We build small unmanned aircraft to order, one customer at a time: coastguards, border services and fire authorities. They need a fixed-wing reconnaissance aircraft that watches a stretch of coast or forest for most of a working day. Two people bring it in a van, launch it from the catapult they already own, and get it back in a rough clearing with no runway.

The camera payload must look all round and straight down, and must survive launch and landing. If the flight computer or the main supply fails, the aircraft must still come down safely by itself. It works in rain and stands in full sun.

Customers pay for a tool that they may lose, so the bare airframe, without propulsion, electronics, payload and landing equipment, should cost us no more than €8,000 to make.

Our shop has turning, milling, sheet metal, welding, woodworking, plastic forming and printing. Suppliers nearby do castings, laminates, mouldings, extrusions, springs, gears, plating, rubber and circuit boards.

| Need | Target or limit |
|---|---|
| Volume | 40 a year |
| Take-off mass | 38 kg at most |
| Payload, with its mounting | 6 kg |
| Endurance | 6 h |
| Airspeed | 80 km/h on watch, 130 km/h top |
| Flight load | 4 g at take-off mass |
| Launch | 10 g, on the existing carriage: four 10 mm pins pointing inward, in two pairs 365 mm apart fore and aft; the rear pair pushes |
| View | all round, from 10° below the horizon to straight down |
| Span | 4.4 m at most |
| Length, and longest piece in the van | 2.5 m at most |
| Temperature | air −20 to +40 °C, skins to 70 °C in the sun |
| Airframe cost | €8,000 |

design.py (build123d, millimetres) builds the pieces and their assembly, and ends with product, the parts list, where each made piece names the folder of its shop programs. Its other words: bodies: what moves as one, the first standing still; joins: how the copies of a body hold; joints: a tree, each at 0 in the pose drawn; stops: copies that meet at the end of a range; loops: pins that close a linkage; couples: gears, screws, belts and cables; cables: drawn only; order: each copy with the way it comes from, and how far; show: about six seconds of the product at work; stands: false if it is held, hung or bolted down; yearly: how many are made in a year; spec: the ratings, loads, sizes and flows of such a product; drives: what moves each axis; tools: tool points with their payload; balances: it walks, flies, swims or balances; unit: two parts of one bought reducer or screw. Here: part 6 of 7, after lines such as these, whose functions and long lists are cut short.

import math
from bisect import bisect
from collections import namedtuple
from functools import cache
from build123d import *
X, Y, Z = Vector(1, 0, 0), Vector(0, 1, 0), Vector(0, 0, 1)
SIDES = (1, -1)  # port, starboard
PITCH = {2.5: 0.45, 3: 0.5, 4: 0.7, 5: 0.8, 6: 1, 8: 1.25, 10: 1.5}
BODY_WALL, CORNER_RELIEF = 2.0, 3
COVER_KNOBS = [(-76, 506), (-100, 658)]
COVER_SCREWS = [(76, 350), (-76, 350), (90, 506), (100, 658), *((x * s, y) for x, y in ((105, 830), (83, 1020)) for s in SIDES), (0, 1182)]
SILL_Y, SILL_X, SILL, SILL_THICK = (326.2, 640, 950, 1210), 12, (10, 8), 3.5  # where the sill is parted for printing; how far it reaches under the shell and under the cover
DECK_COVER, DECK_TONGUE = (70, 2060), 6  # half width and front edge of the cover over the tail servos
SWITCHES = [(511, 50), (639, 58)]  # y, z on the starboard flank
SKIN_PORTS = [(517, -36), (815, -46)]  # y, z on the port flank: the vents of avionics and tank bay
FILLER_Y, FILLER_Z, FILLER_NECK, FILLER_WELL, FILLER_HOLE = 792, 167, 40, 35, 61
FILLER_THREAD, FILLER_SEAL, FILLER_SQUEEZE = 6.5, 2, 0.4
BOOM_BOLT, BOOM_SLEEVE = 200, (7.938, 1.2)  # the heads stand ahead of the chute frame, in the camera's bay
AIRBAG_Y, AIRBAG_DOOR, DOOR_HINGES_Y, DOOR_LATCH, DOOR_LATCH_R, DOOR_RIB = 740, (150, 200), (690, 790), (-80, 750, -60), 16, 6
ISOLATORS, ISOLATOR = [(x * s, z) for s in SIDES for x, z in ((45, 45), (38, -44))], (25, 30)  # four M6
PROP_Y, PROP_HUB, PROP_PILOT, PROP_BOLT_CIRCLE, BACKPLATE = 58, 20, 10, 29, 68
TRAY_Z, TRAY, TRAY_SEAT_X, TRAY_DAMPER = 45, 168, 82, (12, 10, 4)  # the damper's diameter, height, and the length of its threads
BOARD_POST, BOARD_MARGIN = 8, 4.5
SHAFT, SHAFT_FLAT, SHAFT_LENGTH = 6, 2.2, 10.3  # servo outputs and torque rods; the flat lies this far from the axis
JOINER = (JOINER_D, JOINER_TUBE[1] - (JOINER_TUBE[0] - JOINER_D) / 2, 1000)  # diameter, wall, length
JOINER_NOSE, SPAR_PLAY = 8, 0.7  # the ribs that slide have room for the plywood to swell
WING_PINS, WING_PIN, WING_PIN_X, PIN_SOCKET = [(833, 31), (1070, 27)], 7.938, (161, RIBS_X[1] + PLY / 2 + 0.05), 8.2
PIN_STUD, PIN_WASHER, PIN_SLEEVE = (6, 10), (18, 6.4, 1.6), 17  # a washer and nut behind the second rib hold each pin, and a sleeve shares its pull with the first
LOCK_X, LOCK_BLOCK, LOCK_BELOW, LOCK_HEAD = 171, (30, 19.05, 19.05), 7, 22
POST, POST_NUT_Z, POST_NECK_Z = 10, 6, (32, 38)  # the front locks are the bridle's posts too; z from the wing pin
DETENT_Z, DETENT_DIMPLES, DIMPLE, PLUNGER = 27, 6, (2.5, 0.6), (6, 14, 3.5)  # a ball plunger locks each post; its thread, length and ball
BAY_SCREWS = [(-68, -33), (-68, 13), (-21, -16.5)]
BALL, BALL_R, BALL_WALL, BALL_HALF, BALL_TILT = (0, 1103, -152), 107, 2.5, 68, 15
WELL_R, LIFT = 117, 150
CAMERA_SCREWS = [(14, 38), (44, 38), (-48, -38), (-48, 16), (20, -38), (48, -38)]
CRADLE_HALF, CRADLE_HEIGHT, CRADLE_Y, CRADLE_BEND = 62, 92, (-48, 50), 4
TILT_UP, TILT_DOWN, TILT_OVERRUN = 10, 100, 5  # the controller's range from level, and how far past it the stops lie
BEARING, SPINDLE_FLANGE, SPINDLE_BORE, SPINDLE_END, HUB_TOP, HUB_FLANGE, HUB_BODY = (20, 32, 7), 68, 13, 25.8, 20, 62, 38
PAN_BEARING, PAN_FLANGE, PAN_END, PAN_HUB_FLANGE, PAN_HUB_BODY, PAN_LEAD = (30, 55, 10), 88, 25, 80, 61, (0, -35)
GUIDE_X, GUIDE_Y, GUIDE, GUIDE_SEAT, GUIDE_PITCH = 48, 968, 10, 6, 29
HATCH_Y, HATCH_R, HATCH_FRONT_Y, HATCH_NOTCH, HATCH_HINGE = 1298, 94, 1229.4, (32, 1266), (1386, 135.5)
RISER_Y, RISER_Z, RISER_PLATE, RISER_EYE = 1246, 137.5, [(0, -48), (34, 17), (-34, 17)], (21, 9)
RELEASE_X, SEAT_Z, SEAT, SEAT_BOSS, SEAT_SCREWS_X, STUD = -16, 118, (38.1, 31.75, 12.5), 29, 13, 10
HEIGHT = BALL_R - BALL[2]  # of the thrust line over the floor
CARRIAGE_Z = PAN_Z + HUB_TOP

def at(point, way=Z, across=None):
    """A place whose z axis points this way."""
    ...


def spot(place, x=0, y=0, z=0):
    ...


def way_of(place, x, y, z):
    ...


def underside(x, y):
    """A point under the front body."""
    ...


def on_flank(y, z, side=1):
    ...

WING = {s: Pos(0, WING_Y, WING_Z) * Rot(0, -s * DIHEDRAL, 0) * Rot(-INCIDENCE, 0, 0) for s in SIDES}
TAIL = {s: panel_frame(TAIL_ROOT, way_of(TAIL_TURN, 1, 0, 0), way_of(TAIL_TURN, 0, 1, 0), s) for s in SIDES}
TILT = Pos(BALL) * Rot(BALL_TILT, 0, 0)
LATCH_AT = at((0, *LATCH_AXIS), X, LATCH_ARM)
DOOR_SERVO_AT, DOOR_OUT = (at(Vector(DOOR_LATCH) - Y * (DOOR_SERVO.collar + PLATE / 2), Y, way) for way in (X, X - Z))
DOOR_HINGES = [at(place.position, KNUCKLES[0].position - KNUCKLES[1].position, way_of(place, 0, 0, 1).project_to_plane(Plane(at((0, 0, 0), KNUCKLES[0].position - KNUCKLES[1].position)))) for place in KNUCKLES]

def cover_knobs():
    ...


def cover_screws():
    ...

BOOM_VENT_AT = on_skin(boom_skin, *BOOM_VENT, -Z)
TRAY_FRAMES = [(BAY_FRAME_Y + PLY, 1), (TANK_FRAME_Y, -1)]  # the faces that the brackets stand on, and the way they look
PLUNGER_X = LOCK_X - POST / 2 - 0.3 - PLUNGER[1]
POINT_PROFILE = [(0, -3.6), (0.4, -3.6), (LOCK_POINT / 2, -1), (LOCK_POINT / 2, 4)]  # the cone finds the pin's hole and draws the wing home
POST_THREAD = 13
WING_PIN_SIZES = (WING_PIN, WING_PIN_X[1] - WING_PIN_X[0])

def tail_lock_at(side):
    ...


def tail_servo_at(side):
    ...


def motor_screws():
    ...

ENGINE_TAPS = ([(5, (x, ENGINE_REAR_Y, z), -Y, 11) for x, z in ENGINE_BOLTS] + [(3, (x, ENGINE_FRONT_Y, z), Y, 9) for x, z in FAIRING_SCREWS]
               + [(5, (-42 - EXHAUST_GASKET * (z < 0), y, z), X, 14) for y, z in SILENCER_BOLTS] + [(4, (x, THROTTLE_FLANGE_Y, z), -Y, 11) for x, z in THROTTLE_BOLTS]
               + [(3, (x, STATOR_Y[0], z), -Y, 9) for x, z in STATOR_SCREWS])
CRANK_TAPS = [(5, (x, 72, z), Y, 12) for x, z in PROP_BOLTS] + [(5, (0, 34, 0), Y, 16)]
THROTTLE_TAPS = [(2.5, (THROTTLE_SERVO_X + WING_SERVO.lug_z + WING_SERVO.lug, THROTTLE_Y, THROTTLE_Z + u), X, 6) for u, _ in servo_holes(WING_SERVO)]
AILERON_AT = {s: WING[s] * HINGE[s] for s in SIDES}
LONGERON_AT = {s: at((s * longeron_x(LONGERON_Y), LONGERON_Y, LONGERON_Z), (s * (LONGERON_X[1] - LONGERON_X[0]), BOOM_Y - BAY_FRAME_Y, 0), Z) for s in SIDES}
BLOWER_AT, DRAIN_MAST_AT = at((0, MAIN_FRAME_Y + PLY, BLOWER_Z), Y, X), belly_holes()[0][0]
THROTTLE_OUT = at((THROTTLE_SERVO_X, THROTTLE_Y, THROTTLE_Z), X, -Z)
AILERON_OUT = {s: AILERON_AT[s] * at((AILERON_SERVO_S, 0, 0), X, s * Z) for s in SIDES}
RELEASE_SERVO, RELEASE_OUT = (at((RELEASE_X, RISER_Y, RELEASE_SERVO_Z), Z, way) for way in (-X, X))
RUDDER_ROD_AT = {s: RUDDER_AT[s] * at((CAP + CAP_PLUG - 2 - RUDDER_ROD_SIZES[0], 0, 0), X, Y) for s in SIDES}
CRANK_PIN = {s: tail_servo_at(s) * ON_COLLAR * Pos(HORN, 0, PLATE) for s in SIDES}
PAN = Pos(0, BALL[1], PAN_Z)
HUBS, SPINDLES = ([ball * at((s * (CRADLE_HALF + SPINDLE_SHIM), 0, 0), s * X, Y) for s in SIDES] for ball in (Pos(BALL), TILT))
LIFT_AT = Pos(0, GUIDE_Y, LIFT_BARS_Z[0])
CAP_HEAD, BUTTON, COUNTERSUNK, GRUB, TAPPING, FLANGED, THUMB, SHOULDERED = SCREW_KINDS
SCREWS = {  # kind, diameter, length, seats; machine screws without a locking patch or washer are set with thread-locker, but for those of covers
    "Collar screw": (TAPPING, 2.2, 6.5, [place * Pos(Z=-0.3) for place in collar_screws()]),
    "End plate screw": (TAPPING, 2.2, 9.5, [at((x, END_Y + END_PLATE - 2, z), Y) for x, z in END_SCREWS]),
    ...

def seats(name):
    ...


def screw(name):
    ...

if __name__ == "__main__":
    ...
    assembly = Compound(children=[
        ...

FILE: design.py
        *[place * screw("Release servo screw") for place in seats("Release servo screw")],  # Release servo screw
        *[place * screw("Release mount screw") for place in seats("Release mount screw")],  # Release mount screw
        *[place * screw("Seat screw") for place in seats("Seat screw")],  # Seat screw
        *[place * screw("Riser screw") for place in seats("Riser screw")],  # Riser screw
        *[place * screw("Lift bar screw") for place in seats("Lift bar screw")],  # Lift bar screw
        *[place * screw("Lift motor screw") for place in seats("Lift motor screw")],  # Lift motor screw
        *[place * screw("Limit switch screw") for place in seats("Limit switch screw")],  # Limit switch screw
        *[place * screw("Guide bush screw") for place in seats("Guide bush screw")],  # Guide bush screw
        *[place * screw("Lead nut screw") for place in seats("Lead nut screw")],  # Lead nut screw
        *[place * screw("Pan hub screw") for place in seats("Pan hub screw")],  # Pan hub screw
        *[place * screw("Hub screw") for place in seats("Hub screw")],  # Hub screw
        *[place * screw("Pan spindle screw") for place in seats("Pan spindle screw")],  # Pan spindle screw
        *[place * screw("Tilt spindle screw") for place in seats("Tilt spindle screw")],  # Tilt spindle screw
        *[place * screw("Reader screw") for place in seats("Reader screw")],  # Reader screw
        *[place * screw("Cheek screw") for place in seats("Cheek screw")],  # Cheek screw
        *[place * screw("Shell screw") for place in seats("Shell screw")],  # Shell screw
        *[place * screw("Face screw") for place in seats("Face screw")],  # Face screw
        *[place * screw("Camera screw") for place in seats("Camera screw")],  # Camera screw
    ])


# ---------------------------------------------------------------- the product

SIDE = {1: "Port", -1: "Starboard"}
GREY, DARK = "#c8c8c8 paint", "#3a3a3c paint"


def one(*names):
    return [f"{name}-1" for name in names]


def some(name, *numbers):
    return [f"{name}-{k}" for k in numbers]


def every(name, count=0):
    return some(name, *range(1, (count or len(SCREWS[name][3])) + 1))


def nth(name, k, count=1):
    """The k-th set of copies, counted from 0."""
    return some(name, *range(k * count + 1, (k + 1) * count + 1))


def sided(side, *names, count=1):
    """The copies on one side: those of a shared piece, or the handed piece whose name begins in lower case."""
    return [copy for name in names for copy in (one(f"{SIDE[side]} {name}") if name[0].islower() else nth(name, int(side < 0), count))]


def handed(*names):
    return [f"{side} {name}" for name in names for side in SIDE.values()]


def xyz(point):
    return [round(v, 4) for v in Vector(point)]


def aloft(point):
    return xyz(Vector(point) + HEIGHT * Z)


def made(material, finish, *names, **more):
    return {name: {"folder": name.lower().replace(" ", "_"), "material": material, "finish": finish, **more} for name in names}


def bought(what, grams, finish, material, **more):
    return {"bought": what, "grams": grams, "finish": finish, "material": material, **more}


def thread(d, start, way, depth, male=False, pitch=0):
    return {"male": male, "d": d, "pitch": pitch or PITCH[d], "from": xyz(start), "to": xyz(Vector(start) + way * depth)}


def threads(*taps):
    return {"threads": [thread(*tap) for tap in taps]}


def spacer(d, length, stud, grams):
    return bought(f"hexagon spacer M{d} x {round(length)}, male and female", grams, "aluminium", "aluminium",
                  **threads((d, (0, 0, 0), -Z, stud, True), (d, (0, 0, length), -Z, min(length - 1.5, 12))))


def plunger_thread(side):
    y, z = WING_PINS[0]
    return threads((PLUNGER[0], (side * PLUNGER_X, y, z + DETENT_Z), side * X, PLUNGER[1]))


def camera_threads(*numbers):
    return threads(*((3, (CAMERA_SCREWS[k][0], CRADLE_Y[1], CAMERA_SCREWS[k][1]), -Y, 7) for k in numbers))


ENGINE = "four-stroke petrol motor 60 cm3, 3 kW at 7500 rpm, with decompressor and crank sensor"
GENERATOR = "brushless starter-generator 500 W, 0.053 N m/A, 60 A for 5 s, frameless"
THROTTLE = "throttle body 16 mm with air filter"
SLIM_SERVO = "slim digital wing servo 28 V, 2 N m, CAN bus or pulse input"
SERVO = "standard digital servo 28 V, 2 N m, CAN bus or pulse input"
LIFT_DRIVE = "stepper motor NEMA 17, 28 V 1 A, with driver (CAN bus and stow input) and self-locking lead screw Tr8x2 and nut"
GIMBAL_MOTOR, PAN_MOTOR = (f"frameless brushless gimbal motor {size} x 12, 28 V, {torque} N m" for size, torque in ((68, 0.5), (88, 0.8)))
CROSSED_ROLLERS = "sealed crossed roller bearing 30 x 55 x 10, C0 8.4 kN"
AIRBAG = "landing airbag 800 x 450 x 300 with a sewn-on fabric trunk 50 x 330 and two 20 mm webbing straps with buckles, packed in a hook-and-loop wrap that it bursts"
ENCODER = "absolute magnetic ring encoder 5 V, 17 bit"
SKINS = [f"{part} {half} skin" for part in ("inner", "outer") for half in ("upper", "lower")]
SHOES = ["front launch shoe", "rear launch shoe"]
SILLS, CHINE_STRIPS = handed("front sill", "middle sill", "rear sill"), [f"{where} chine strip" for where in ("front", "middle", "rear")]
RIBS, WEBS = [f"Rib {letter}" for letter in "ABCDEFGH"], [f"Web {letter}" for letter in "ABCDE"]
SPLICES = ["upper splice", "lower splice"]
STRIPS, AILERON_STRIPS = ["inner nose strip", "outer nose strip"], ["Inner aileron strip", "Outer aileron strip"]
BODY_FRAMES = ["Firewall", "Bay frame", "Tank frame", "Main frame", "Lift frame", "Chute frame", "Joint frame"]
BOOM_FRAMES = ["Front boom frame", "Middle boom frame", "Rear boom frame", "Tail frame", "End frame"]
WINDOWS = ["Day window", "Thermal window", "Pointer window", "Rangefinder window"]

PIECES = {
    **made("PC-ABS", GREY, "Lower shell", "Upper shell", "Hump cover", *handed("boom shell", *SKINS), "Aileron skin A", "Aileron skin B", "Tail skin A", "Tail skin B", "Ruddervator skin"),
    **made("PC-ABS", "grey plastic", *handed(*STRIPS, *SPLICES), "Tail nose strip", *AILERON_STRIPS, "Ruddervator strip"),
    **made("PA12", GREY, "Upper collar", "Lower collar", "Hatch", "Airbag door", "Battery hatch", "Filler dish", "Deck cover", "End plate", "Camera pod", "Aileron tip cap", "Tail tip", "Ruddervator root cap", "Ruddervator tip cap",
           *handed("bay cover", "tip rib", "aileron root cap", "tail root")),
    **made("PA12", GREY, "Port bridle block", **plunger_thread(1)),
    **made("PA12", GREY, "Starboard bridle block", **plunger_thread(-1)),
    **made("PA12", "#8c8c8e paint", "Front ball shell", "Rear ball shell", "Ball face", "Cheek"),
    **made("PA12", DARK, "Tip fin", "Pitot pod", *handed("ventral fin")),
    **made("PA12", "grey plastic", *SILLS, *handed(*CHINE_STRIPS), "Nose ring", "Hatch hinge", "End frame", "Release mount", "Aileron hinge rib", "Tail root rib", "Ruddervator hinge rib",
           "Joiner nose", "Pin sleeve", "Container", "Door frame", "Latch housing", "Ruddervator hanger", *handed("servo bay", "aileron hanger", "tail block", *SHOES)),
    **made("plywood", "birch", "Bay frame", "Tank frame", "Main frame", "Joint frame", *BOOM_FRAMES[:4], "Tank floor", "Wing box web", "Seam strip", "Shoulder rib", *RIBS, *WEBS, "Rear web", "Tail rib", "Tail web"),
    **made("aluminium 6061-T6", "aluminium", "Firewall", "Engine mount", "Latch hook", "Door hook", "Shelf", "Link", "Longeron", "Joiner sleeve", "Spar bush", "Upper lift bar", "Lower lift bar", "Engine spacer",
           "Lift frame", "Chute frame", "Nose floor", "Bay floor", "Tray", "Horn", "Hub", "Pan hub", "Coupling", "Tail sleeve", "Tray bracket", "Boom bolt sleeve"),
    **made("aluminium 6061-T6", "black aluminium", "Pitot boom", "Riser plate"),
    **made("aluminium 7075-T6", "aluminium", "Joiner", "Inner spar", "Outer spar", "Tail spar", "Release arm", "Aileron coupling", "Coupling cap", "Snubber post", "Boom spigot"),
    **made("aluminium A356", GREY, "Crankcase fairing"),
    **made("aluminium 5052-H32", "aluminium", "Yoke", "Cradle", "Carriage"),
    **made("aluminium 6061-T6", "aluminium", "Spindle", **threads((BEARING[0], (0, 0, HUB_TOP + 1), Z, SPINDLE_END - HUB_TOP - 1, True, 1))),
    **made("aluminium 6061-T6", "aluminium", "Pan spindle", **threads((PAN_BEARING[0], (0, 0, HUB_TOP + 1), Z, PAN_END - HUB_TOP - 1, True, 1))),
    **made("aluminium 6061-T6", "aluminium", "Lock block", **threads((6, (0, 0, 4), Z, LOCK_BLOCK[2] - LOCK_BELOW - 4))),
    **made("aluminium 6061-T6", "aluminium", "Release seat"),
    **made("stainless steel 303", "stainless steel", "Bridle post", **threads((POST, (0, 0, POINT_PROFILE[-1][1]), Z, POST_THREAD, True))),
    **made("stainless steel 303", "stainless steel", "Wing lock", **threads((6, (0, 0, POINT_PROFILE[-1][1]), Z, 10, True))),
    **made("stainless steel 303", "stainless steel", "Wing pin", **threads((PIN_STUD[0], (0, 0, WING_PIN_SIZES[1] + PIN_WASHER[2]), Z, PIN_STUD[1] - PIN_WASHER[2], True))),
    **made("stainless steel 303", "stainless steel", "Boom nut", "Tail pin", "Launch socket", "Riser stud", "Aileron rod", "Ruddervator rod", "Latch rod"),
    **made("FR4", "green plastic", "Recovery board", "Power board", "Autopilot board", "Gimbal board"),

    "Engine": bought(ENGINE, 2500, "aluminium", "aluminium", **threads(*ENGINE_TAPS)),
    "Crankshaft": bought(ENGINE, 600, "steel", "steel", **threads(*CRANK_TAPS, (10, (0, 255, 0), Y, 13, True))),
    "Generator stator": bought(GENERATOR, 360, "copper", "steel"),
    "Generator rotor": bought(GENERATOR, 300, "blackened steel", "steel"),
    "Generator nut": {"bought": "ISO7040 M10"},
    "Bridle nut": {"bought": "ISO4032 M10"},
    "Pin nut": {"bought": "ISO7040 M6"},
    "Pin washer": bought("large washer 6.4 x 18 x 1.6 (ISO 7093)", 3, "stainless steel", "stainless steel"),
    "Post plunger": bought("ball spring plunger M6 x 14, 30 N, with locking patch", 2, "stainless steel", "stainless steel", **threads((PLUNGER[0], (0, 0, 0), Z, PLUNGER[1], True))),
    "Bridle thimble": bought("round rope thimble 10.4 x 21", 4, "stainless steel", "stainless steel"),
    "Lock washer": bought("rubber washer 6 x 12 x 5", 0.5, "black rubber", "rubber EPDM"),
    "Spindle washer": {"bought": "ISO7089 M3"},
    "Hub washer": {"bought": "ISO7089 M3"},
    "Silencer": bought("silencer for 60 cm3 engines, with exhaust temperature probe", 420, "stainless steel", "stainless steel"),
    "Exhaust gasket": bought("copper exhaust gasket 42 x 19 x 0.8", 4, "copper", "copper"),
    "Silencer washer": bought("pair of wedge-lock washers M5", 0.6, "stainless steel", "stainless steel"),
    "Throttle body": bought(THROTTLE, 130, "black aluminium", "aluminium", **threads(*THROTTLE_TAPS)),
    "Butterfly": bought(THROTTLE, 10, "brass", "brass"),
    "Injector": bought("fuel injector 12 V, 3 bar", 45, "#26351f plastic", "steel"),
    "Plug cap": bought("coil-on-plug ignition cap 12 V, potted in silicone", 90, "black rubber", "silicone"),
    "Propeller": bought("carbon propeller 21.5 x 12, pilot 10 mm, four M5", 190, "#28282a paint", "carbon fibre"),
    "Spinner": bought("spinner 72 mm", 70, "#28282a paint", "aluminium"),
    "Spinner backplate": bought("backplate for 72 mm spinner", 35, "black aluminium", "aluminium"),
    "Propeller washer": bought("propeller washer 42 mm, four M5", 10, "aluminium", "aluminium"),
    "Isolator": bought("silicone and metal buffer 25 x 30, 120 N/mm along and 20 across, female M6 at both ends", 40, "black rubber", "silicone", **threads((6, (0, 0, 0), Z, 9), (6, (0, 0, ISOLATOR[1]), -Z, 9))),
    "Snubber bush": bought("silicone grommet 16 x 24, for a 20 mm hole in 4.8 mm plate", 2, "black rubber", "silicone"),
    "Snubber washer": bought("penny washer 6.4 x 25 x 1.5", 5, "stainless steel", "stainless steel"),
    "Grommet": bought("flanged cable grommet for a 20 mm hole", 1, "black rubber", "rubber EPDM"),
    "Spindle liner": bought("nylon cable sleeve 13 x 11 x 29", 1, "white plastic", "PA6"),
    "Lead bush": bought("nylon cable sleeve 5 x 3 x 4.5", 0.1, "white plastic", "PA6"),
    "Regulator": bought("power management unit 28 V 18 A, CAN bus: rectifier and starter bridge 60 A with a fuse in each phase, battery charger and fused ground-power input 10 A", 320, "black aluminium", "aluminium"),
    "Engine controller": bought("engine control unit 28 V 2 A, for injection and ignition", 240, "black aluminium", "aluminium"),
    "Fuel pump": bought("fuel pump 28 V 0.5 A with filter and 3 bar regulator", 170, "aluminium", "aluminium"),
    "Radio": bought("mesh radio 28 V 20 W, four antenna ports, two video inputs", 520, "black aluminium", "aluminium"),
    "Battery": bought("lithium-ion pack 7S 25 V 14 Ah with protection board and thermistor", 2000, "blue plastic", "PVC"),
    "Backup battery": bought("lithium backup pack 7S 25 V 0.35 Ah, 10 A, with charger, output switch, protection board and thermistor", 90, "blue plastic", "ABS"),
    "Battery strap": bought("hook-and-loop strap 20 x 400", 10, "black fabric", "webbing", flexible=True),
    "Tank strap": bought("hook-and-loop strap 20 x 750", 18, "black fabric", "webbing", flexible=True),
    "Tank": bought("petrol tank 6 litres with scupper, weighted pick-up and push-in elbow", 750, "white plastic", "HDPE", **threads((FILLER_NECK, (0, FILLER_Y, FILLER_Z), Z, FILLER_THREAD, True, 2))),
    "Filler cap": bought("vented filler cap M40x2", 40, "#77777a paint", "aluminium", **threads((FILLER_NECK, (0, 0, 0), Z, FILLER_THREAD, False, 2))),
    "Filler seal": bought("flat seal 32 x 39 x 2", 1, "black rubber", "rubber NBR"),
    "Scupper seal": bought("closed-cell NBR foam ring 63 x 71 x 4.2", 1, "black rubber", "foam"),
    "Hatch gasket": bought("closed-cell silicone foam tape 2 x 2.1, 0.65 m", 1, "black rubber", "foam"),
    "Bridle seal": bought("slit foam pad 5 x 16 x 2, closed-cell silicone", 0.1, "black rubber", "foam"),
    "Cover gasket": bought("closed-cell foam tape 4 x 2.4, 2 m", 4, "black rubber", "foam"),
    "Airbag strap": bought(AIRBAG, 18, "orange fabric", "webbing", flexible=True),
    "Clinch nut": bought("self-clinching nut M4", 1, "zinc steel", "steel", **threads((4, (0, 0, 2.2), -Z, 3.6))),
    "Sill insert": {"bought": "INSERT M3x4"},
    "Boom socket": bought("blind-mate socket 18 x 18, 16 poles and 3 coaxial", 14, "black plastic", "PBT"),
    "Boom plug": bought("blind-mate plug 18 x 18, 16 poles and 3 coaxial", 14, "black plastic", "PBT"),
    "Tank pad": bought("self-adhesive rubber pad 90 x 18 x 6", 11, "black rubber", "rubber NBR"),
    "Airbag hose": bought(AIRBAG, 8, "orange fabric", "fabric"),
    "Hose band": bought("hook-and-loop cinch strap 9 x 300", 4, "black fabric", "webbing", flexible=True),
    "Airbag": bought(AIRBAG, 850, "orange fabric", "fabric"),
    "Airbag blower": bought("airbag blower 28 V 70 W with driver", 190, "black plastic", "PA6-GF30"),
    "Parachute": bought("recovery parachute 15 m2 for 40 kg, packed, with spring pilot chute, three-leg bridle of sleeved 3 mm UHMWPE (9 kN a leg) and three-ring canopy link with release cable in a 4 mm housing", 1650, "orange fabric", "nylon"),
    "Tray damper": bought("silicone gel damper 12 x 10, 1.7 N/mm each way, male and female M3", 3, "black rubber", "silicone",
                          **threads((3, (0, 0, 0), -Z, TRAY_DAMPER[2], True), (3, (0, 0, TRAY_DAMPER[1]), -Z, TRAY_DAMPER[2]))),
    "Board post": spacer(3, BOARD_POST, 3, 0.6),
    "Switch": bought("sealed toggle switch 28 V 5 A", 6, "black plastic", "PBT", **threads((6, (0, 0, -BODY_WALL), Z, 7, True, 0.75))),
    "Switch nut": {"bought": "ISO4035 M6x0.75"},
    "Skin port": bought("skin fitting, 6 mm hose tail", 1, "aluminium", "aluminium"),
    "Drain mast": bought("skin fitting with 30 mm drain tube, 6 mm hose tail", 3, "aluminium", "aluminium"),
    "Boom vent": bought("skin fitting with 15 mm tube, 6 mm hose tail", 2, "black aluminium", "aluminium"),
    "Tail light": bought("strobe light 28 V 3 W", 30, "white plastic", "PC"),
    "Tip light": bought("position light 28 V 2 W", 35, "chrome", "PC"),
    "Service socket": bought("panel socket for ground power 28 V 10 A and data", 10, "black plastic", "PBT"),
    "Whip antenna": bought("whip antenna 50 ohm, bonded base", 40, "black rubber", "TPU"),
    "Deck antenna": bought("blade antenna 50 ohm with satellite receiver, bonded base", 70, "white plastic", "ASA"),
    "Dipole": bought("printed dipole antenna 50 ohm", 8, "green plastic", "FR4"),
    "Wing socket": bought("blind-mate socket 14 mm, 8 poles", 9, "black plastic", "PBT"),
    "Wing plug": bought("blind-mate plug 14 mm, 8 poles", 8, "black plastic", "PBT"),
    "Pilot camera": bought("bullet camera 15 mm, 28 V 1 W", 14, "black aluminium", "aluminium"),
    "Pitot probe": bought("pitot-static probe 7 mm, two hose tails", 10, "stainless steel", "stainless steel"),
    "Airspeed sensor": bought("air data sensor 28 V, CAN bus, with a differential and an absolute pressure cell", 8, "black plastic", "PBT"),
    "Slim servo": bought(SLIM_SERVO, 44, "black aluminium", "aluminium"),
    "Slim servo output": bought(SLIM_SERVO, 4, "steel", "steel"),
    "Door servo output": bought(SLIM_SERVO, 6, "steel", "steel", **threads((3, (0, 0, SHAFT_LENGTH), -Z, 8))),
    "Servo": bought(SERVO, 74, "black aluminium", "aluminium"),
    "Servo output": bought(SERVO, 6, "steel", "steel", **threads((3, (0, 0, SHAFT_LENGTH), -Z, 8))),
    "Lift motor": bought(LIFT_DRIVE, 240, "black aluminium", "steel", **threads(*((3, (x, y, 0), Z, 7) for x, y in motor_screws()))),
    "Lead screw": bought(LIFT_DRIVE, 70, "stainless steel", "stainless steel"),
    "Lead nut": bought(LIFT_DRIVE, 14, "brass", "bronze"),
    "Lead screw bush": bought("plain bush 6 x 8 x 6", 1, "brass", "sintered bronze"),
    "Guide rod": bought("hardened stainless guide shaft 10 h6 x 222.5", 135, "stainless steel", "stainless steel"),
    "Guide bush": bought("flanged linear plain bearing 10 x 19 x 55", 35, "aluminium", "aluminium"),
    "Limit switch": bought("inductive limit switch 28 V", 6, "yellow plastic", "PBT"),
    "Gimbal stator": bought(GIMBAL_MOTOR, 105, "copper", "steel"),
    "Gimbal rotor": bought(GIMBAL_MOTOR, 62, "blackened steel", "steel"),
    "Locknut": bought("slim bearing locknut M20x1", 9, "steel", "steel", **threads((BEARING[0], (0, 0, HUB_TOP), Z, SPINDLE_END - HUB_TOP, False, 1))),
    "Pan stator": bought(PAN_MOTOR, 125, "copper", "steel"),
    "Pan rotor": bought(PAN_MOTOR, 82, "blackened steel", "steel"),
    "Pan locknut": bought("slim bearing locknut M30x1", 14, "steel", "steel", **threads((PAN_BEARING[0], (0, 0, HUB_TOP), Z, PAN_END - HUB_TOP, False, 1))),
    "Pan bearing outer ring": bought(CROSSED_ROLLERS, 90, "steel", "steel"),
    "Pan bearing inner ring": bought(CROSSED_ROLLERS, 30, "steel", "steel"),
    "Hub shim": bought("liquid shim, aluminium-filled epoxy resin", 2.5, "grey plastic", "epoxy resin"),
    "Spindle shim": bought("liquid shim compound, aluminium-filled epoxy resin", 1.7, "grey plastic", "epoxy resin"),
    "Payload plug": bought("micro-D plug and socket, 9 poles", 9, "aluminium", "aluminium"),
    "Encoder ring": bought(ENCODER, 3, "blackened steel", "steel"),
    "Encoder reader": bought(ENCODER, 4, "green plastic", "FR4"),
    "Slip ring": bought("capsule slip ring 12.5 mm, 18 ways, 2 A", 12, "black plastic", "PBT"),
    "Day camera": bought("zoom camera block 30x, 12 V 4 W", 420, "black aluminium", "aluminium", **camera_threads(0, 1)),
    "Thermal camera": bought("cooled thermal camera core with zoom lens, 12 V 10 W", 900, "black aluminium", "aluminium", **camera_threads(2, 3)),
    "Rangefinder": bought("laser rangefinder module 12 V 3 W", 190, "black aluminium", "aluminium", **camera_threads(4, 5)),
    "Laser pointer": bought("infrared laser pointer module 12 V 1 W", 20, "black aluminium", "aluminium"),
    "Day window": bought("coated glass window 46 x 2", 8, "#3b3470 paint", "glass"),
    "Thermal window": bought("germanium window 58 x 2", 28, "#2a2a34 paint", "glass"),
    "Pointer window": bought("coated glass window 12 x 2", 1, "#2a2a34 paint", "glass"),
    "Rangefinder window": bought("coated glass window 40 x 24 x 2", 5, "#3b3470 paint", "glass"),
    "Insert": {"bought": "INSERT M4x6"},
    "Hatch hinge pin": {"bought": "ISO2338 2x40"},
    "Door hinge pin": {"bought": "ISO2338 2x30"},
    "Latch pin": {"bought": "ISO2338 4x14"},
    "Aileron pin": {"bought": "ISO2338 6x24"},  # tolerance h8, greased: it slides in its bearing
    "Ruddervator pin": {"bought": "ISO2338 3x22"},
    **{f"{use} bearing {ring} ring": {"bought": f"BEARING {size}"} for use, size in (("Hinge", 686), ("Gimbal", 6804)) for ring in ("outer", "inner")},
    **{name: {"bought": f"{kind}{d}x{length}"} for name, (kind, d, length, _) in SCREWS.items()},
    **{name: bought(f"{kind}{d}x{length}", 5 if kind == THUMB else 1, "stainless steel", "stainless steel", **threads((d, (0, 0, 0), -Z, length, True)))
       for name, (kind, d, length, _) in SCREWS.items() if kind in (FLANGED, THUMB, SHOULDERED)},
    "Boom bolt": bought(f"long socket cap screw M5 x {BOOM_BOLT} (DIN 912), 8.8", 31, "zinc steel", "steel", **threads((5, (0, 0, -BOOM_BOLT), Z, 22, True))),
}


def coupled(output, k):
    return nth("Slim servo output", output) + nth("Coupling", k) + nth("Coupling screw", k, 2)


def clamped(k):
    return nth("Slim servo output", 1 + k) + nth("Aileron coupling", k) + nth("Coupling cap", k, 2) + nth("Clamp screw", k, 4)


def turning(k):
    """What turns with the spindle of tilt drive k."""
    return [copy for name in ("Spindle", "Spindle shim", "Spindle liner", "Locknut") for copy in nth(name, k)] + nth("Gimbal bearing inner ring", k, 2) + [("Gimbal rotor-1", "Encoder ring-2")[k]]


def standing(k):
    return (nth("Hub", k) + nth("Hub shim", k) + nth("Hub screw", k, 4) + nth("Hub washer", k, 4) + nth("Gimbal bearing outer ring", k, 2)
            + (["Gimbal stator-1", "Lead bush-2"], ["Encoder reader-2", *nth("Reader screw", 1, 2)])[k])


def side_bodies(s):
    side, k = SIDE[s].lower(), int(s < 0)
    *wing_rings, tail_ring = sided(s, "Hinge bearing inner ring", count=4)
    return {
        f"{side} aileron": sided(s, "Aileron skin A", "Aileron skin B", "aileron root cap", "Aileron tip cap", "Aileron hinge rib", "Aileron rod", *AILERON_STRIPS)
        + sided(s, "Aileron pin", count=2) + clamped(k) + wing_rings,
        f"{side} crank": sided(s, "Servo output", "Horn", "Horn screw", "Link screw"),
        f"{side} link": sided(s, "Link"),
        f"{side} ruddervator": sided(s, "Ruddervator root cap", "Ruddervator tip cap", "Ruddervator hinge rib", "Ruddervator rod") + sided(s, "Ruddervator skin", "Ruddervator strip", "Ruddervator pin", count=2)
        + nth("Horn", 2 + k) + nth("Horn screw", 4 + k) + nth("Link screw", 2 + k) + [tail_ring]}


BODIES = {
    "airframe": one("Lower shell"),
    "propeller": one("Crankshaft", "Generator rotor", "Generator nut", "Propeller", "Spinner", "Spinner backplate", "Propeller washer", "Spinner screw") + every("Propeller bolt"),
    "throttle": one("Butterfly") + coupled(0, 0),
    **side_bodies(1), **side_bodies(-1),
    "lead screw": one("Lead screw"),
    "carriage": one("Carriage", "Lead nut", "Slip ring", "Payload plug", "Pan hub", "Pan bearing outer ring", "Pan stator", "Encoder reader") + some("Lead bush", 1, 3) + every("Guide bush", 2)
    + every("Guide bush screw") + every("Lead nut screw") + every("Pan hub screw") + every("Reader screw", 2),
    "yoke": one("Yoke", "Pan spindle", "Pan locknut", "Pan bearing inner ring", "Pan rotor", "Encoder ring") + every("Cheek", 2) + every("Cheek screw") + every("Pan spindle screw") + standing(0) + standing(1),
    "ball": one("Cradle", "Front ball shell", "Rear ball shell", "Ball face", "Day camera", "Thermal camera", "Rangefinder", "Laser pointer", "Gimbal board", *WINDOWS) + turning(0) + turning(1)
    + every("Tilt spindle screw") + every("Spindle washer", 8) + every("Shell screw") + every("Face screw") + every("Camera screw") + nth("Board post", 2, 4) + nth("Board screw", 2, 4),
    "latch": coupled(3, 1) + every("Latch hook", 2) + ["Latch rod-1", "Horn screw-7"],
    "door latch": ["Door servo output-1", "Horn screw-4", "Door hook-1"],
    "airbag door": ["Airbag door-1", "Latch pin-3"],
    "hatch": one("Hatch") + every("Latch pin", 2) + every("Bridle seal", 4),
    "release arm": ["Servo output-3", "Horn screw-3", "Release arm-1"],
    "riser": one("Riser stud", "Riser plate", "Riser screw"),
}


def join(how, first, second):
    """Each of the first copies to each of the second."""
    return [[a, b, how] for a in first for b in second]


def glue(first, second):
    return join("glue", first, second)


def sill_at(x, y):
    return SILLS[2 * (bisect(SILL_Y, y) - 1) + (x < SILL_X)]


def side_joins(s):
    k, shells = int(s < 0), one("Lower shell", "Upper shell")
    on = lambda *names, count=1: sided(s, *names, count=count)
    inner, outer = on(*SKINS[:2]), on(*SKINS[2:])
    ailerons, tails, rudders = on("Aileron skin A", "Aileron skin B"), on("Tail skin A", "Tail skin B"), on("Ruddervator skin", count=2)
    seats_of_rings = on("servo bay", "aileron hanger", "tip rib", "Tail root rib")
    root_ring, *_, tail_ring = on("Hinge bearing inner ring", count=4)
    return [
        *glue(on("Longeron"), one("Main frame", "Lift frame")), *glue(on("Wing box web"), one("Main frame", "Lift frame", "Joiner sleeve")),
        *glue(on("Shoulder rib"), shells + one("Joiner sleeve") + on("bridle block", "Lock block", "Wing socket")),
        *glue(on("bridle block"), one("Upper shell", "Joiner sleeve") + on("Bridle nut")), *glue(on(*SHOES), one("Lower shell")),
        *glue(on(SHOES[0]), one("Main frame") + nth("Launch socket", k)), *glue(on(SHOES[1]), one("Chute frame") + nth("Launch socket", 2 + k)), *glue(on("tail block"), one("Tail frame")),
        *glue(on("boom shell"), one(*BOOM_FRAMES, "Whip antenna", "Deck antenna") + on("ventral fin", "tail block", "tail root")), *glue(on("ventral fin"), on("Dipole")),
        *join("press", on("tail root"), nth("Insert", 2 + k)), *glue(on("Tail sleeve"), on("tail root", "tail block")),
        *(pair for skins in (inner, outer, ailerons, tails, rudders) for pair in glue(skins[:1], skins[1:])),
        *glue(inner, on(*RIBS[:4], "servo bay")), *glue(outer, on(*RIBS[5:], "Rear web", "tip rib")), *glue(on("Rear web"), on("aileron hanger")),
        *glue(inner, on(*WEBS, STRIPS[0])), *glue(outer, on(*WEBS[:4], STRIPS[1])), *glue(on(*WEBS), on(*RIBS[1:4])),
        *(pair for splice, *skins in zip(on(*SPLICES), inner, outer) for pair in glue([splice], skins + on(RIBS[4]))),
        *glue(on("Inner spar"), on(*RIBS[:2]) + on("Spar bush", count=3)), *glue(on("Outer spar"), on("Spar bush", count=3)[1:]), *glue(one("Joiner"), on("Joiner nose")),
        *glue(on("Wing pin", "Pin sleeve", count=2), on(*RIBS[:2])), *([a, b, "glue"] for a, b in zip(on("Wing pin", count=2), on("Pin sleeve", count=2))), *glue(on("Wing plug"), on(RIBS[0])),
        *join("clamp", on("Aileron coupling"), nth("Slim servo output", 1 + k) + on("Aileron rod")),
        *glue(ailerons, on("aileron root cap", "Aileron tip cap", "Aileron hinge rib", *AILERON_STRIPS)), *glue(on("aileron root cap"), on("Aileron rod")),
        *([a, b, "glue"] for a, b in zip(on("Aileron hinge rib", "Aileron tip cap", "Ruddervator hinge rib", "Ruddervator tip cap"), on("Aileron pin", "Ruddervator pin", count=2))),
        *([a, b, "glue"] for a, b in zip(seats_of_rings, on("Hinge bearing outer ring", count=4))), *glue(on("Aileron rod"), [root_ring]), *glue(on("Ruddervator rod"), [tail_ring]),
        *glue(tails, on("Tail root rib", "Tail rib", "Tail web", "Tail tip", "Tail nose strip")), *glue(on("Tail spar"), on("Tail root rib")),
        *glue(on("Tail pin"), on("Tail root rib")), *glue(on("Tail web"), on("Ruddervator hanger")),
        *glue(rudders, on("Ruddervator root cap", "Ruddervator tip cap", "Ruddervator hinge rib") + on("Ruddervator strip", count=2)), *glue(on("Ruddervator root cap") + nth("Horn", 2 + k), on("Ruddervator rod"))]


JOINS = [
    *glue(one("Lower shell"), one("Upper shell", "Drain mast") + every("Skin port", 2)), *glue(one("Lower shell"), one("Nose ring", *BODY_FRAMES)),
    *glue(one("Upper shell"), one("Nose ring", *BODY_FRAMES[:3], *BODY_FRAMES[5:])), *glue(one(*handed("middle sill")), one(*BODY_FRAMES[3:5])),
    *glue(one("Upper shell"), one("Container", "Hatch hinge", *SILLS)), *glue(one("Nose ring", "Nose floor") + every("Grommet", 3), one("Firewall")),
    *glue(one("Cover gasket"), one(*SILLS)), *glue(one("Filler dish"), one("Hump cover", "Scupper seal")), *glue(one("Lower shell", "Upper shell"), one(*handed(*CHINE_STRIPS))),
    *glue(every("Seam strip", 2), one(*handed("boom shell"))), *glue(one("Joint frame"), every("Boom socket", 2) + every("Boom spigot", 4)),
    *glue(one("Front boom frame"), every("Boom plug", 2) + every("Boom nut", 4)), *glue(one("Engine mount"), every("Snubber bush", 3)),
    *glue(one("Nose floor", "Bay floor"), one("Bay frame")), *glue(one("Bay floor", "Tank floor"), one("Tank frame")), *glue(one("Tank floor", "Airbag blower"), one("Main frame")),
    *glue(one("Container"), one("Chute frame", "Lower shell", "Hatch gasket")), *glue(one("Shelf"), every("Wing box web", 2)),
    *glue(one("Bay frame"), some("Tray bracket", 1, 2)), *glue(one("Tank frame"), some("Tank pad", 1) + some("Tray bracket", 3, 4)), *glue(one("Main frame"), some("Tank pad", 2)),
    *join("tie", one("Hose band"), one("Airbag hose")),
    *glue(one("Door frame"), one("Lower shell") + every("Door hinge pin", 2)), *glue(one("Airbag door"), some("Latch pin", 3)),
    *glue(one("Port boom shell"), one("Starboard boom shell", "Boom vent")), *glue(one("End plate"), one("Tail light", "Service socket")),
    *(pair for name, places in (("Insert", COVER_KNOBS), ("Sill insert", COVER_SCREWS)) for k, place in enumerate(places) for pair in join("press", one(sill_at(*place)), nth(name, k))),
    *join("press", one("Bay floor"), every("Clinch nut", 4)),  # the inserts are melted in
    *glue(one("Hatch hinge"), one("Hatch hinge pin", "Joint frame")), *glue(one("Hatch"), every("Latch pin", 2) + every("Bridle seal", 4)), *join("rests", one("Parachute"), one("Container")),
    *glue(one("Bay floor"), some("Grommet", 4)), *join("tie", every("Battery strap", 2), one("Battery")), *join("tie", every("Tank strap", 2) + every("Airbag strap", 2), one("Tank")),
    *join("press", one("Engine"), one("Plug cap")), *join("press", one("Throttle body"), one("Injector")),  # the cap clicks onto the plug, and the injector has an O-ring and a clip
    *glue(one("Camera pod"), one("Port inner upper skin", "Pilot camera")), *glue(one("Pitot pod"), one("Starboard outer lower skin", "Pitot boom", "Airspeed sensor")),
    *glue(one("Pitot boom"), one("Pitot probe")),
    *join("press", one("Upper lift bar"), one("Lead screw bush")),
    *glue(one("Pan hub"), one("Pan stator", "Lead bush")), *glue(one("Pan spindle"), one("Pan rotor", "Encoder ring")), *glue(one("Carriage"), ["Lead bush-3", "Payload plug-1"]),
    *join("press", one("Pan hub"), one("Pan bearing outer ring")), *join("press", one("Pan spindle"), one("Pan bearing inner ring")),
    *glue(one("Hub"), ["Gimbal stator-1", "Lead bush-2"]), *glue(one("Spindle"), one("Gimbal rotor")), *glue(some("Spindle", 2), some("Encoder ring", 2)),
    *(pair for k in (0, 1) for pair in join("press", nth("Hub", k), nth("Gimbal bearing outer ring", k, 2)) + join("press", nth("Spindle", k), nth("Gimbal bearing inner ring", k, 2))
      + glue(nth("Spindle", k), nth("Spindle liner", k) + nth("Spindle shim", k)) + glue(nth("Hub", k), nth("Hub shim", k))),
    *glue(one("Slip ring"), one("Encoder reader")), *glue(one("Ball face"), one(*WINDOWS)), *glue(one("Thermal camera"), one("Laser pointer")),
    *glue(one("Front ball shell"), one("Rear ball shell", "Ball face")), *glue(one("Front ball shell", "Rear ball shell"), every("Spindle", 2)),  # beads of silicone, which are cut for service
    *side_joins(1), *side_joins(-1),
]


def hinge(name, on, place, limits=None, moves=None, **more):
    """A hinge about the z axis of this place."""
    return {"name": name, "type": "hinge", "on": on, "moves": moves or name, "at": aloft(place.position), "axis": xyz(way_of(place, 0, 0, 1)), **({"range": limits} if limits else {}), **more}


AILERON_THROW, RUDDER_THROW, THROTTLE_THROW, HOOK_THROW, HATCH_THROW, DOOR_THROW, LEAD = 20, 25, 80, 60, 182.3, 197.2, 2

JOINTS = [
    hinge("propeller", "airframe", at((0, PROP_Y, 0), -Y)),
    hinge("throttle", "airframe", THROTTLE_OUT, [0, THROTTLE_THROW]),
    *(joint for s, side in ((1, "port"), (-1, "starboard")) for joint in (
        hinge(f"{side} aileron", "airframe", AILERON_OUT[s], [-AILERON_THROW, AILERON_THROW]),
        hinge(f"{side} tail servo", "airframe", tail_servo_at(s), [-RUDDER_THROW, RUDDER_THROW], f"{side} crank"),
        hinge(f"{side} link", f"{side} crank", CRANK_PIN[s]),
        hinge(f"{side} ruddervator", "airframe", RUDDER_ROD_AT[s]))),
    {"name": "lift", "type": "slide", "on": "airframe", "moves": "carriage", "at": aloft((GUIDE_X, GUIDE_Y, CARRIAGE_Z)), "axis": [0, 0, 1], "range": [0, LIFT]},
    hinge("lead screw", "airframe", LIFT_AT),
    hinge("pan", "carriage", PAN, moves="yoke"),
    hinge("tilt", "yoke", at(BALL, X), [-TILT_UP - BALL_TILT, TILT_DOWN - BALL_TILT], "ball"),
    hinge("door latch", "airframe", DOOR_OUT, [0, HOOK_THROW]),
    hinge("airbag door", "airframe", DOOR_HINGES[0], [0, DOOR_THROW], after={"door latch": HOOK_THROW}, holds_by="load"),
    hinge("latch", "airframe", LATCH_AT, [0, HOOK_THROW]),
    hinge("hatch", "airframe", at((0, *HATCH_HINGE), -X), [0, HATCH_THROW], after={"latch": HOOK_THROW}, holds_by="load"),
    hinge("release", "airframe", RELEASE_OUT, [0, HOOK_THROW], "release arm"),
    {"name": "riser", "type": "slide", "on": "airframe", "moves": "riser", "at": aloft((0, RISER_Y, SEAT_Z)), "axis": [0, 0, 1], "range": [0, 40], "comes_out": True, "holds_by": "load",
     "after": {"release": HOOK_THROW}},
]


def servo_drive(joint, name, k, output=None):
    return {"joint": joint, "by": nth(name, k) + (output or nth(f"{name} output", k)), "rated": 2, "peak": 3, "speed": 300}


DRIVES = [
    {"joint": "propeller", "by": one("Engine", "Crankshaft"), "rated": 3.8, "peak": 5, "speed": 45000},
    *(servo_drive(joint, "Slim servo", k) for k, joint in enumerate(("throttle", "port aileron", "starboard aileron", "latch"))),
    servo_drive("door latch", "Slim servo", 4, one("Door servo output")),
    *(servo_drive(joint, "Servo", k) for k, joint in enumerate(("port tail servo", "starboard tail servo", "release"))),
    {"joint": "lift", "by": one("Lift motor", "Lead screw"), "rated": 150, "peak": 250, "speed": 40},
    {"joint": "pan", "by": one("Pan stator", "Pan rotor"), "rated": 0.8, "peak": 1.6, "speed": 100},
    {"joint": "tilt", "by": one("Gimbal stator", "Gimbal rotor"), "rated": 0.5, "peak": 1, "speed": 100},
]


def put(copies, way=None, travel=40, **more):
    return {"put": copies, **({"from": xyz(way), "travel": travel} if way else {}), **more}


def in_turn(copies, way, travel=40):
    return [put([copy], way, travel) for copy in copies]


def drive_in(name, k=0, count=0, beyond=4):
    """The steps for the k-th set of these screws, each along its own axis."""
    *_, length, places = SCREWS[name]
    count = count or len(places)
    return [put([copy], way_of(place, 0, 0, 1), length + beyond) for copy, place in zip(nth(name, k, count), places[k * count:])]


def group(name, way, travel, *steps, **more):
    """Built aside, then put in."""
    return [{"group": name, "steps": list(steps)}, put([f"@{name}"], way, travel, **more)]


def bearing(use, k, way):
    return put(nth(f"{use} bearing outer ring", k) + nth(f"{use} bearing inner ring", k), way, 25)


def pan_drive():
    hub = [put(one("Pan hub")), bearing("Pan", 0, Z), put(one("Pan stator"), -Z), put(one("Lead bush"), Z)]
    return group("pan drive", Z, 30, put(one("Pan spindle")), put(one("Pan rotor"), Z), *group("pan hub", Z, 40, *hub), *in_turn(one("Pan locknut", "Encoder ring"), Z))


def tilt_drive(k):
    up = way_of(SPINDLES[k], 0, 0, 1)
    hub = [put(nth("Hub", k)), bearing("Gimbal", 2 * k, up), bearing("Gimbal", 2 * k + 1, up), *[put(one("Gimbal stator"), -up), put(some("Lead bush", 2), up)] * (k == 0)]
    return group(f"tilt drive {k + 1}", up, 30, put(nth("Spindle", k)), *[put(one("Gimbal rotor"), up)] * (k == 0), *group(f"hub {k + 1}", up, 40, *hub),
                 put(nth("Locknut", k), up), *[put(some("Encoder ring", 2), up)] * (k == 1), put(nth("Spindle liner", k), -up))


def bracketed(frame, k):
    return group(frame.lower(), Y, 40, put(one(frame)), put(nth("Tray bracket", k, 2), TRAY_FRAMES[k][1] * Y), *drive_in("Bracket screw", k, 2))


def launch_shoes(k):
    return [step for s in SIDES for step in group(f"{SIDE[s].lower()} {SHOES[k]}", Y, 30, put(sided(s, SHOES[k])), put(nth("Launch socket", 2 * k + (s < 0)), -s * X))]


def shoulder_steps(s):
    side = SIDE[s].lower()
    return group(f"{side} shoulder", s * X, 40, put(sided(s, "Shoulder rib")), put(sided(s, "Lock block", "Wing socket"), -s * X),
                 *group(f"{side} bridle block", -s * X, 40, put(sided(s, "bridle block")), put(sided(s, "Bridle nut", "Post plunger"), -s * X)))


def wing_steps(s):
    k, side = int(s < 0), SIDE[s].lower()
    on = lambda *names, count=1: sided(s, *names, count=count)
    out, span, up, aft = s * X, way_of(WING[s], s, 0, 0), way_of(WING[s], 0, 0, 1), way_of(WING[s], 0, 1, 0)
    line, face = way_of(AILERON_AT[s], 1, 0, 0), way_of(AILERON_AT[s], 0, 0, 1)
    bushes, pins = on("Spar bush", count=3), on("Aileron pin", count=2)
    pod = [put(one("Camera pod"), up - aft), put(one("Pilot camera"), -aft)] if s > 0 else group(
        "pitot", -up, 40, put(one("Pitot pod")), put(one("Airspeed sensor"), up, 70), put(one("Pitot boom"), -aft, 50), put(one("Pitot probe"), -aft))
    return group(
        f"{side} wing", out, JOINER[2] / 2 + JOINER_NOSE, put(on("Outer spar")), put(bushes[2:], -out, 130), put(bushes[1:2], -out),
        *group(f"{side} inner spar", -out, 130, put(on("Inner spar")), put(bushes[:1], out, 300)),
        *in_turn(on(*RIBS[3::-1]), -out, 620), *in_turn(on(*RIBS[4:]), out, 720), put(on("Pin sleeve", count=2), up), put(on("Wing pin", count=2), -out, 80),
        put(on("Pin washer", count=2), out, 15), put(on("Pin nut", count=2), out, 15), put(on("Wing plug"), -out), put(on("Rear web"), aft),
        put(on(*WEBS), up, 60), put(on(*STRIPS), -aft), put(on(SPLICES[1]), -up), put(on(SKINS[1]), -up, 60),
        *group(f"{side} aileron drive", up, 40, put(on("servo bay")), bearing("Hinge", 4 * k, line), *group(
            f"{side} aileron servo", -s * face, 40, put(nth("Slim servo", 1 + k) + nth("Slim servo output", 1 + k)), put(on("Aileron coupling"), line),
            put(nth("Coupling cap", 2 * k), -s * face), *drive_in("Clamp screw", 2 * k, 2))), put(on(SPLICES[0]), up),
        *group(f"{side} aileron", line, 40, put(on("aileron hanger")), bearing("Hinge", 4 * k + 1, line), put(on("Aileron hinge rib"), way_of(AILERON_AT[s], 0, 1, 0)), put(pins[:1], line),
               put(on("Aileron skin B"), -face), *group(f"{side} aileron root", face, 30, put(on("aileron root cap")), put(on("Aileron rod"), -line)),
               put(on("Aileron tip cap"), face), put(pins[1:], line), put(on(*AILERON_STRIPS), face), put(on("Aileron skin A"), face)),
        put(nth("Coupling cap", 2 * k + 1), -s * face), *drive_in("Clamp screw", 2 * k + 1, 2), put(on("bay cover"), -up), *drive_in("Bay cover screw", k, len(BAY_SCREWS)),
        *group(f"{side} tip", line, 30, put(on("tip rib")), bearing("Hinge", 4 * k + 2, -line)), put(on(SKINS[3]), -up, 60), *in_turn(on(*SKINS[::2]), up, 60),
        put(on("Tip fin"), span), put(on("Tip light"), span), *drive_in("Tip screw", k, 2), *pod)


def boom_half(s):
    k, out = int(s < 0), way_of(TAIL[s], 1, 0, 0)
    on = lambda *names: sided(s, *names)
    return [put(on("boom shell")),
            *group(f"{SIDE[s].lower()} tail drive", -s * X, 170, put(on("tail block")), put(on("Servo", "Servo output"), -out), *drive_in("Tail servo screw", k, 4)),
            put(on("tail root"), s * X), put(on("Tail sleeve"), out, 50), put(nth("Insert", 2 + k), way_of(tail_lock_at(s), 0, 0, 1)), put(on("Horn"), out), *drive_in("Horn screw", k, 1),
            *group(f"{SIDE[s].lower()} fin", -Z, 60, put(on("ventral fin")), put(on("Dipole"), Z, 80))]


def tail_steps(s):
    k, side = int(s < 0), SIDE[s].lower()
    on = lambda *names, count=1: sided(s, *names, count=count)
    out, aft, face = (way_of(TAIL[s], *way) for way in (X, Y, Z))
    skins, pins = on("Ruddervator skin", count=2), on("Ruddervator pin", count=2)
    return [*group(
        f"{side} tail", out, 80, put(on("Tail spar")), put(on("Tail root rib"), -out, 80), put(on("Tail rib"), out), put(on("Tail pin"), -out), bearing("Hinge", 4 * k + 3, -out),
        put(on("Tail web"), aft), put(on("Tail nose strip"), -aft),
        *group(f"{side} ruddervator", out, 40, put(on("Ruddervator hanger")), put(on("Ruddervator hinge rib"), aft), put(pins[:1], out), put(skins[1:], -face),
               *group(f"{side} ruddervator root", face, 30, put(on("Ruddervator root cap")), put(on("Ruddervator rod"), -out)),
               put(on("Ruddervator tip cap"), face), put(pins[1:], out), put(on("Ruddervator strip", count=2), face), put(skins[:1], face)),
        put(on("Tail tip"), out), put(on("Tail skin B"), -face), put(on("Tail skin A"), face), put(nth("Horn", 2 + k), -out), *drive_in("Horn screw", 4 + k, 1),
        put(on("Link"), -out), *drive_in("Link screw", 2 + k, 1)), *drive_in("Link screw", k, 1), *drive_in("Tail lock", k, 1)]


AHEAD, BEHIND = way_of(TILT, 0, -1, 0), way_of(TILT, 0, 1, 0)
# The servo swings its hook out of the way while the airbag door goes in.
DOOR_UNLATCHED = dict.fromkeys(BODIES["door latch"], xyz(spot(DOOR_OUT * Rot(0, 0, HOOK_THROW), DOOR_LATCH_R) - spot(DOOR_OUT, DOOR_LATCH_R)))
# The stud is held up while the canopy release goes in; the servo then swings its arm open to let it down.
STUD_UP = {"Riser stud-1": [0, 0, 8]}
ORDER = [
    put(one("Firewall")), put(every("Grommet", 3), Y, 10), put(one("Nose ring"), -Y), put(every("Isolator", 4) + every("Snubber post", 3), -Y), *drive_in("Firewall screw"), *drive_in("Snubber screw", 0, 3),
    *group("engine mount", -Y, 40, put(one("Engine mount")), put(every("Snubber bush", 3), -Y, 10)), *drive_in("Mount screw"), put(every("Snubber washer", 3), -Y, 10), *drive_in("Snubber screw", 1, 3),
    put(one("Nose floor"), Y), *bracketed("Bay frame", 0), *group("bay floor", Y, 40, put(one("Bay floor")), put(every("Clinch nut", 4) + some("Grommet", 4), Z, 10)),
    *bracketed("Tank frame", 1), put(one("Tank floor"), Y),
    *group("main frame", Y, 40, put(one("Main frame")), *launch_shoes(0), put(one("Airbag blower"), Y)),
    put(every("Wing box web", 2), Y),
    *group("lift", Y, 40, put(one("Lift frame")), put(every("Limit switch", 2), Y), *drive_in("Limit switch screw"), *group(
        "lift guide", Y, 40, put(one("Lower lift bar")), put(every("Guide rod", 2), Z), put(one("Lift motor", "Lead screw"), Z), *drive_in("Lift motor screw"),
        *group("carriage", Z, 230, put(one("Carriage")), put(["Lead bush-3", "Payload plug-1"], Z), put(every("Guide bush", 2) + one("Lead nut"), -Z), *drive_in("Guide bush screw"), *drive_in("Lead nut screw")),
        *group("upper lift bar", Z, 30, put(one("Upper lift bar")), put(one("Lead screw bush"), Z))), *drive_in("Lift bar screw")),
    *group("lower shell", -Z, 160, put(one("Lower shell")),
           *group("door frame", None, 0, put(one("Door frame")), put(["Slim servo-5", "Door servo output-1"], -Y), *drive_in("Latch servo screw", 1, 2), put(one("Door hook"), Y),
                  *drive_in("Horn screw", 3, 1), path=[[-8, 0, 3], [0, 0, 60]],  # its lugs are hooked under the opening's port edge
                  turn={"at": aloft(underside(AIRBAG_DOOR[0] / 2 + 8, DOOR_HINGES_Y[0]) + 9 * Z), "axis": xyz(way_of(DOOR_HINGES[0], 0, 0, 1)), "angle": -12})),
    *group("parachute bay", Z, 160, put(one("Chute frame")), *launch_shoes(1),
           put(one("Release seat"), Y), *drive_in("Seat screw"), put(one("Container"), Y, 60)),
    put(one("Joint frame"), Z, 220), put(every("Boom spigot", 4), -Y, 20),
    *(put(sided(s, "Longeron"), way_of(LONGERON_AT[s], 0, 0, 1), 1000) for s in SIDES), put(one("Joiner sleeve"), X, 400),
    *shoulder_steps(1), *shoulder_steps(-1), *(put(sided(s, *CHINE_STRIPS), Z - s * X, 8) for s in SIDES), put(every("Boom socket", 2), Y, 20),
    *(put(nth("Skin port", k), way_of(on_flank(y, z), 0, 0, 1), 20) for k, (y, z) in enumerate(SKIN_PORTS)), put(one("Drain mast"), way_of(DRAIN_MAST_AT, 0, 0, 1), 20),
    *group("engine", -Y, 120, put(one("Engine", "Crankshaft")), put(one("Generator stator"), Y, 50), *drive_in("Stator screw"), *in_turn(one("Generator rotor", "Generator nut"), Y, 50), put(one("Plug cap"), Y),
           *group("throttle", Y, 40, put(one("Throttle body", "Butterfly")), put(one("Injector"), X), put(one("Coupling"), -X, 12), put(one("Slim servo", "Slim servo output"), -X),
                  *drive_in("Throttle servo screw"), *drive_in("Coupling screw", 0, 2)),
           *drive_in("Throttle body screw"), put(every("Engine spacer", 4), Y, 80), put(one("Crankcase fairing"), -Y, 140), *drive_in("Fairing screw"), *in_turn(one("Exhaust gasket", "Silencer"), -X), put(every("Silencer washer", 3), -X, 12), *drive_in("Silencer screw")),
    put(every("Engine screw"), path=[[0, 240, 0], [0, 0, 190]]),  # in service the engine comes off with its mount, at the four mount screws
    put(one("Lower collar"), -Z, 100), put(one("Upper collar"), Z, 160), *drive_in("Collar screw"),
    put(one("Regulator", "Engine controller", "Radio"), Z, 160), put(one("Fuel pump"), -Z, 80), *drive_in("Unit screw", 0, 8), put(every("Tray damper", 4), Z, 100),
    *group("tray", Z, 100, put(one("Tray")), put(every("Board post", 8), Z), put(one("Power board", "Autopilot board"), Z), *drive_in("Board screw", 0, 8)), *drive_in("Tray screw"),
    put(every("Tank pad", 2), Z, 200), put(one("Tank"), Z, 240), put(one("Airbag"), -Z, 80), put(one("Airbag hose"), in_place="threaded"),
    put(one("Hose band") + every("Tank strap", 2) + every("Airbag strap", 2), in_place="tied"),
    *group("airbag door", -Z, 60, put(one("Airbag door")), put(some("Latch pin", 3), Y, 16), aside=DOOR_UNLATCHED),
    *(put(nth("Door hinge pin", k), way_of(place, 0, 0, 1), 32) for k, place in enumerate(DOOR_HINGES)),
    *group("shelf", Z, 120, put(one("Shelf")), put(nth("Board post", 3, 4) + one("Backup battery"), Z), *drive_in("Unit screw", 4, 2), put(one("Recovery board"), Z), *drive_in("Board screw", 3, 4)),
    *group("gimbal", -Z, 120, put(one("Yoke")), *pan_drive(), *drive_in("Pan spindle screw"), *group(
        "ball", -Z, 160, put(one("Cradle")), *tilt_drive(0), *tilt_drive(1), put(every("Spindle shim", 2), in_place="poured"),
        *(put(sided(s, "Spindle washer", count=4), -s * X, 10) for s in SIDES), *drive_in("Tilt spindle screw"),
        *in_turn(one("Thermal camera", "Laser pointer", "Day camera", "Rangefinder"), AHEAD, 110), *drive_in("Camera screw"),
        put(nth("Board post", 2, 4), BEHIND), put(one("Gimbal board"), BEHIND), *drive_in("Board screw", 2, 4),
        put(one("Front ball shell"), AHEAD, 110), put(one("Rear ball shell"), BEHIND, 110), *drive_in("Shell screw"),
        *group("ball face", AHEAD, 60, put(one("Ball face")), put(one(*WINDOWS), AHEAD)), *drive_in("Face screw", beyond=20)),
        put(every("Hub shim", 2), in_place="poured"), *(put(sided(s, "Hub washer", count=4), s * X, 10) for s in SIDES), *drive_in("Hub screw"),
        put(some("Encoder reader", 2), -X), *drive_in("Reader screw", 1, 2),
        *(put(sided(s, "Cheek"), s * X) for s in SIDES), *drive_in("Cheek screw")),
    *drive_in("Pan hub screw"), put(one("Encoder reader"), Z), *drive_in("Reader screw", 0, 2), put(one("Slip ring"), Z),
    *group("boom", Y, 40, *boom_half(1), put(one("Boom vent"), way_of(BOOM_VENT_AT, 0, 0, 1), 20),
           *group("boom front", -X, 170, put(one(BOOM_FRAMES[0])), put(every("Boom nut", 4) + every("Boom plug", 2), Y)),
           *group("boom frames", -X, 170, put(some("Seam strip", 1)), put(one(*BOOM_FRAMES[1:3]), -Z), put(some("Seam strip", 2), -Z)), put(one(*BOOM_FRAMES[3:]), -X, 170),
           *group("starboard boom", -X, 170, *boom_half(-1)), put(one("Deck cover"), path=[[0, DECK_TONGUE + 2, 0], [0, 0, 30]]),
           *group("end plate", Y, 30, put(one("End plate")), put(one("Tail light", "Service socket"), Y)), *drive_in("End plate screw"), put(one("Whip antenna"), -Z), put(one("Deck antenna"), Z)),
    put(every("Boom bolt sleeve", 4), -Y, BOOM_BOLT), *drive_in("Boom bolt"),  # in service the bolts are undone through the hump's opening, and stay in their sleeves
    *group("upper shell", Z, 170, put(one("Upper shell")), put(one("Hatch hinge"), -Z, 120), *in_turn(one(*handed("rear sill")), -Z, 120),
           *(put(sided(s, f"{where} sill"), -Z - s * X / 3, 120) for where in ("middle", "front") for s in SIDES),
           *(put(nth(name, k), way_of(place, 0, 0, 1), 20) for name, places in (("Insert", cover_knobs()), ("Sill insert", cover_screws())) for k, place in enumerate(places)),
           *(put(nth(name, k), way_of(on_flank(y, z, -1), 0, 0, way), 20) for k, (y, z) in enumerate(SWITCHES) for name, way in (("Switch", -1), ("Switch nut", 1)))),
    put(one("Riser stud"), Z), *group("release", None, 0, put(one("Release mount")), put(["Servo-3", "Servo output-3"], Z), *drive_in("Release servo screw"), put(one("Release arm"), Z), *drive_in("Horn screw", 2, 1),
           path=[[0, 0, -98], [0, -70, 0], [0, 0, 85], [0, -160, 0], [0, 0, 170]], aside=STUD_UP),  # through the hump's opening and the chute frame, and up the container's notch
    put(every("Release mount screw"), path=[[0, -200, 0], [0, 0, 170]]),
    put(one("Hatch gasket"), Z), put(one("Parachute"), Z, 240), *group("hatch", Z, 40, put(one("Hatch")), put(every("Latch pin", 2), X, 16), put(every("Bridle seal", 4), -Y, 20)), put(one("Hatch hinge pin"), X, 45),
    *group("latch", None, 0, put(one("Latch housing")), put(one("Latch rod"), -X, 130), put(some("Latch hook", 2), -X), *drive_in("Horn screw", 6, 1), put(some("Latch hook", 1), X, 14),
           put(some("Coupling", 2), X), put(["Slim servo-4", "Slim servo output-4"], X), *drive_in("Latch servo screw", 0, 2), *drive_in("Coupling screw", 1, 2),
           path=[[0, -5, 5], [0, -30, 0], [0, 0, -20], [-17, -197, 0], [0, 0, 170]]),  # through the hump's opening, and hooked onto the pins of the closed hatch
    put(every("Latch housing screw"), path=[[0, -200, 0], [-20, 0, 0], [0, 0, 170]]),
    put(one("Riser plate"), Z), *drive_in("Riser screw"), *in_turn(one("Filler seal", "Filler cap", "Cover gasket"), Z),
    *group("hump cover", Z, 60, put(one("Hump cover")), *in_turn(one("Filler dish", "Scupper seal"), -Z)), *drive_in("Cover knob"), *drive_in("Cover screw"),
    *group("battery", -Z, 120, put(one("Battery hatch")), put(one("Battery"), Z), put(every("Battery strap", 2), in_place="tied")), *drive_in("Battery hatch screw", beyond=60),
    *in_turn(one("Spinner backplate", "Propeller", "Propeller washer"), -Y), *drive_in("Propeller bolt"), put(one("Spinner"), -Y, 80), *drive_in("Spinner screw"),
    *group("joiner", X, 720, put(one("Joiner")), *(put(sided(s, "Joiner nose"), s * X) for s in SIDES)), *wing_steps(1), *wing_steps(-1),
    put(every("Lock washer", 2) + every("Bridle thimble", 2), Z), put(every("Wing lock", 2) + every("Bridle post", 2), Z, 50), *tail_steps(1), *tail_steps(-1),
]


def lead(d, *way, finish="black rubber"):
    """A cable through these corners, which it rounds; a body's name hands the corners after it to that body."""
    body, corners = "airframe", []
    for item in way:
        if isinstance(item, str):
            body = item
        else:
            corners.append((body, Vector(item)))
    legs = [b - a for (_, a), (_, b) in zip(corners, corners[1:])]
    through = [[corners[0][0], aloft(corners[0][1]), xyz(legs[0].normalized())]]
    for (body, corner), before, after in zip(corners[1:], legs, legs[1:]):
        cut = max(3.1 * d * math.tan(math.radians(before.get_angle(after) / 2)), d)
        through += [[body, aloft(corner + leg.normalized() * cut * sign), xyz(leg.normalized())] for leg, sign in ((before, -1), (after, 1))]
    return {"d": d, "finish": finish, "through": through + [[corners[-1][0], aloft(corners[-1][1]), xyz(legs[-1].normalized())]]}
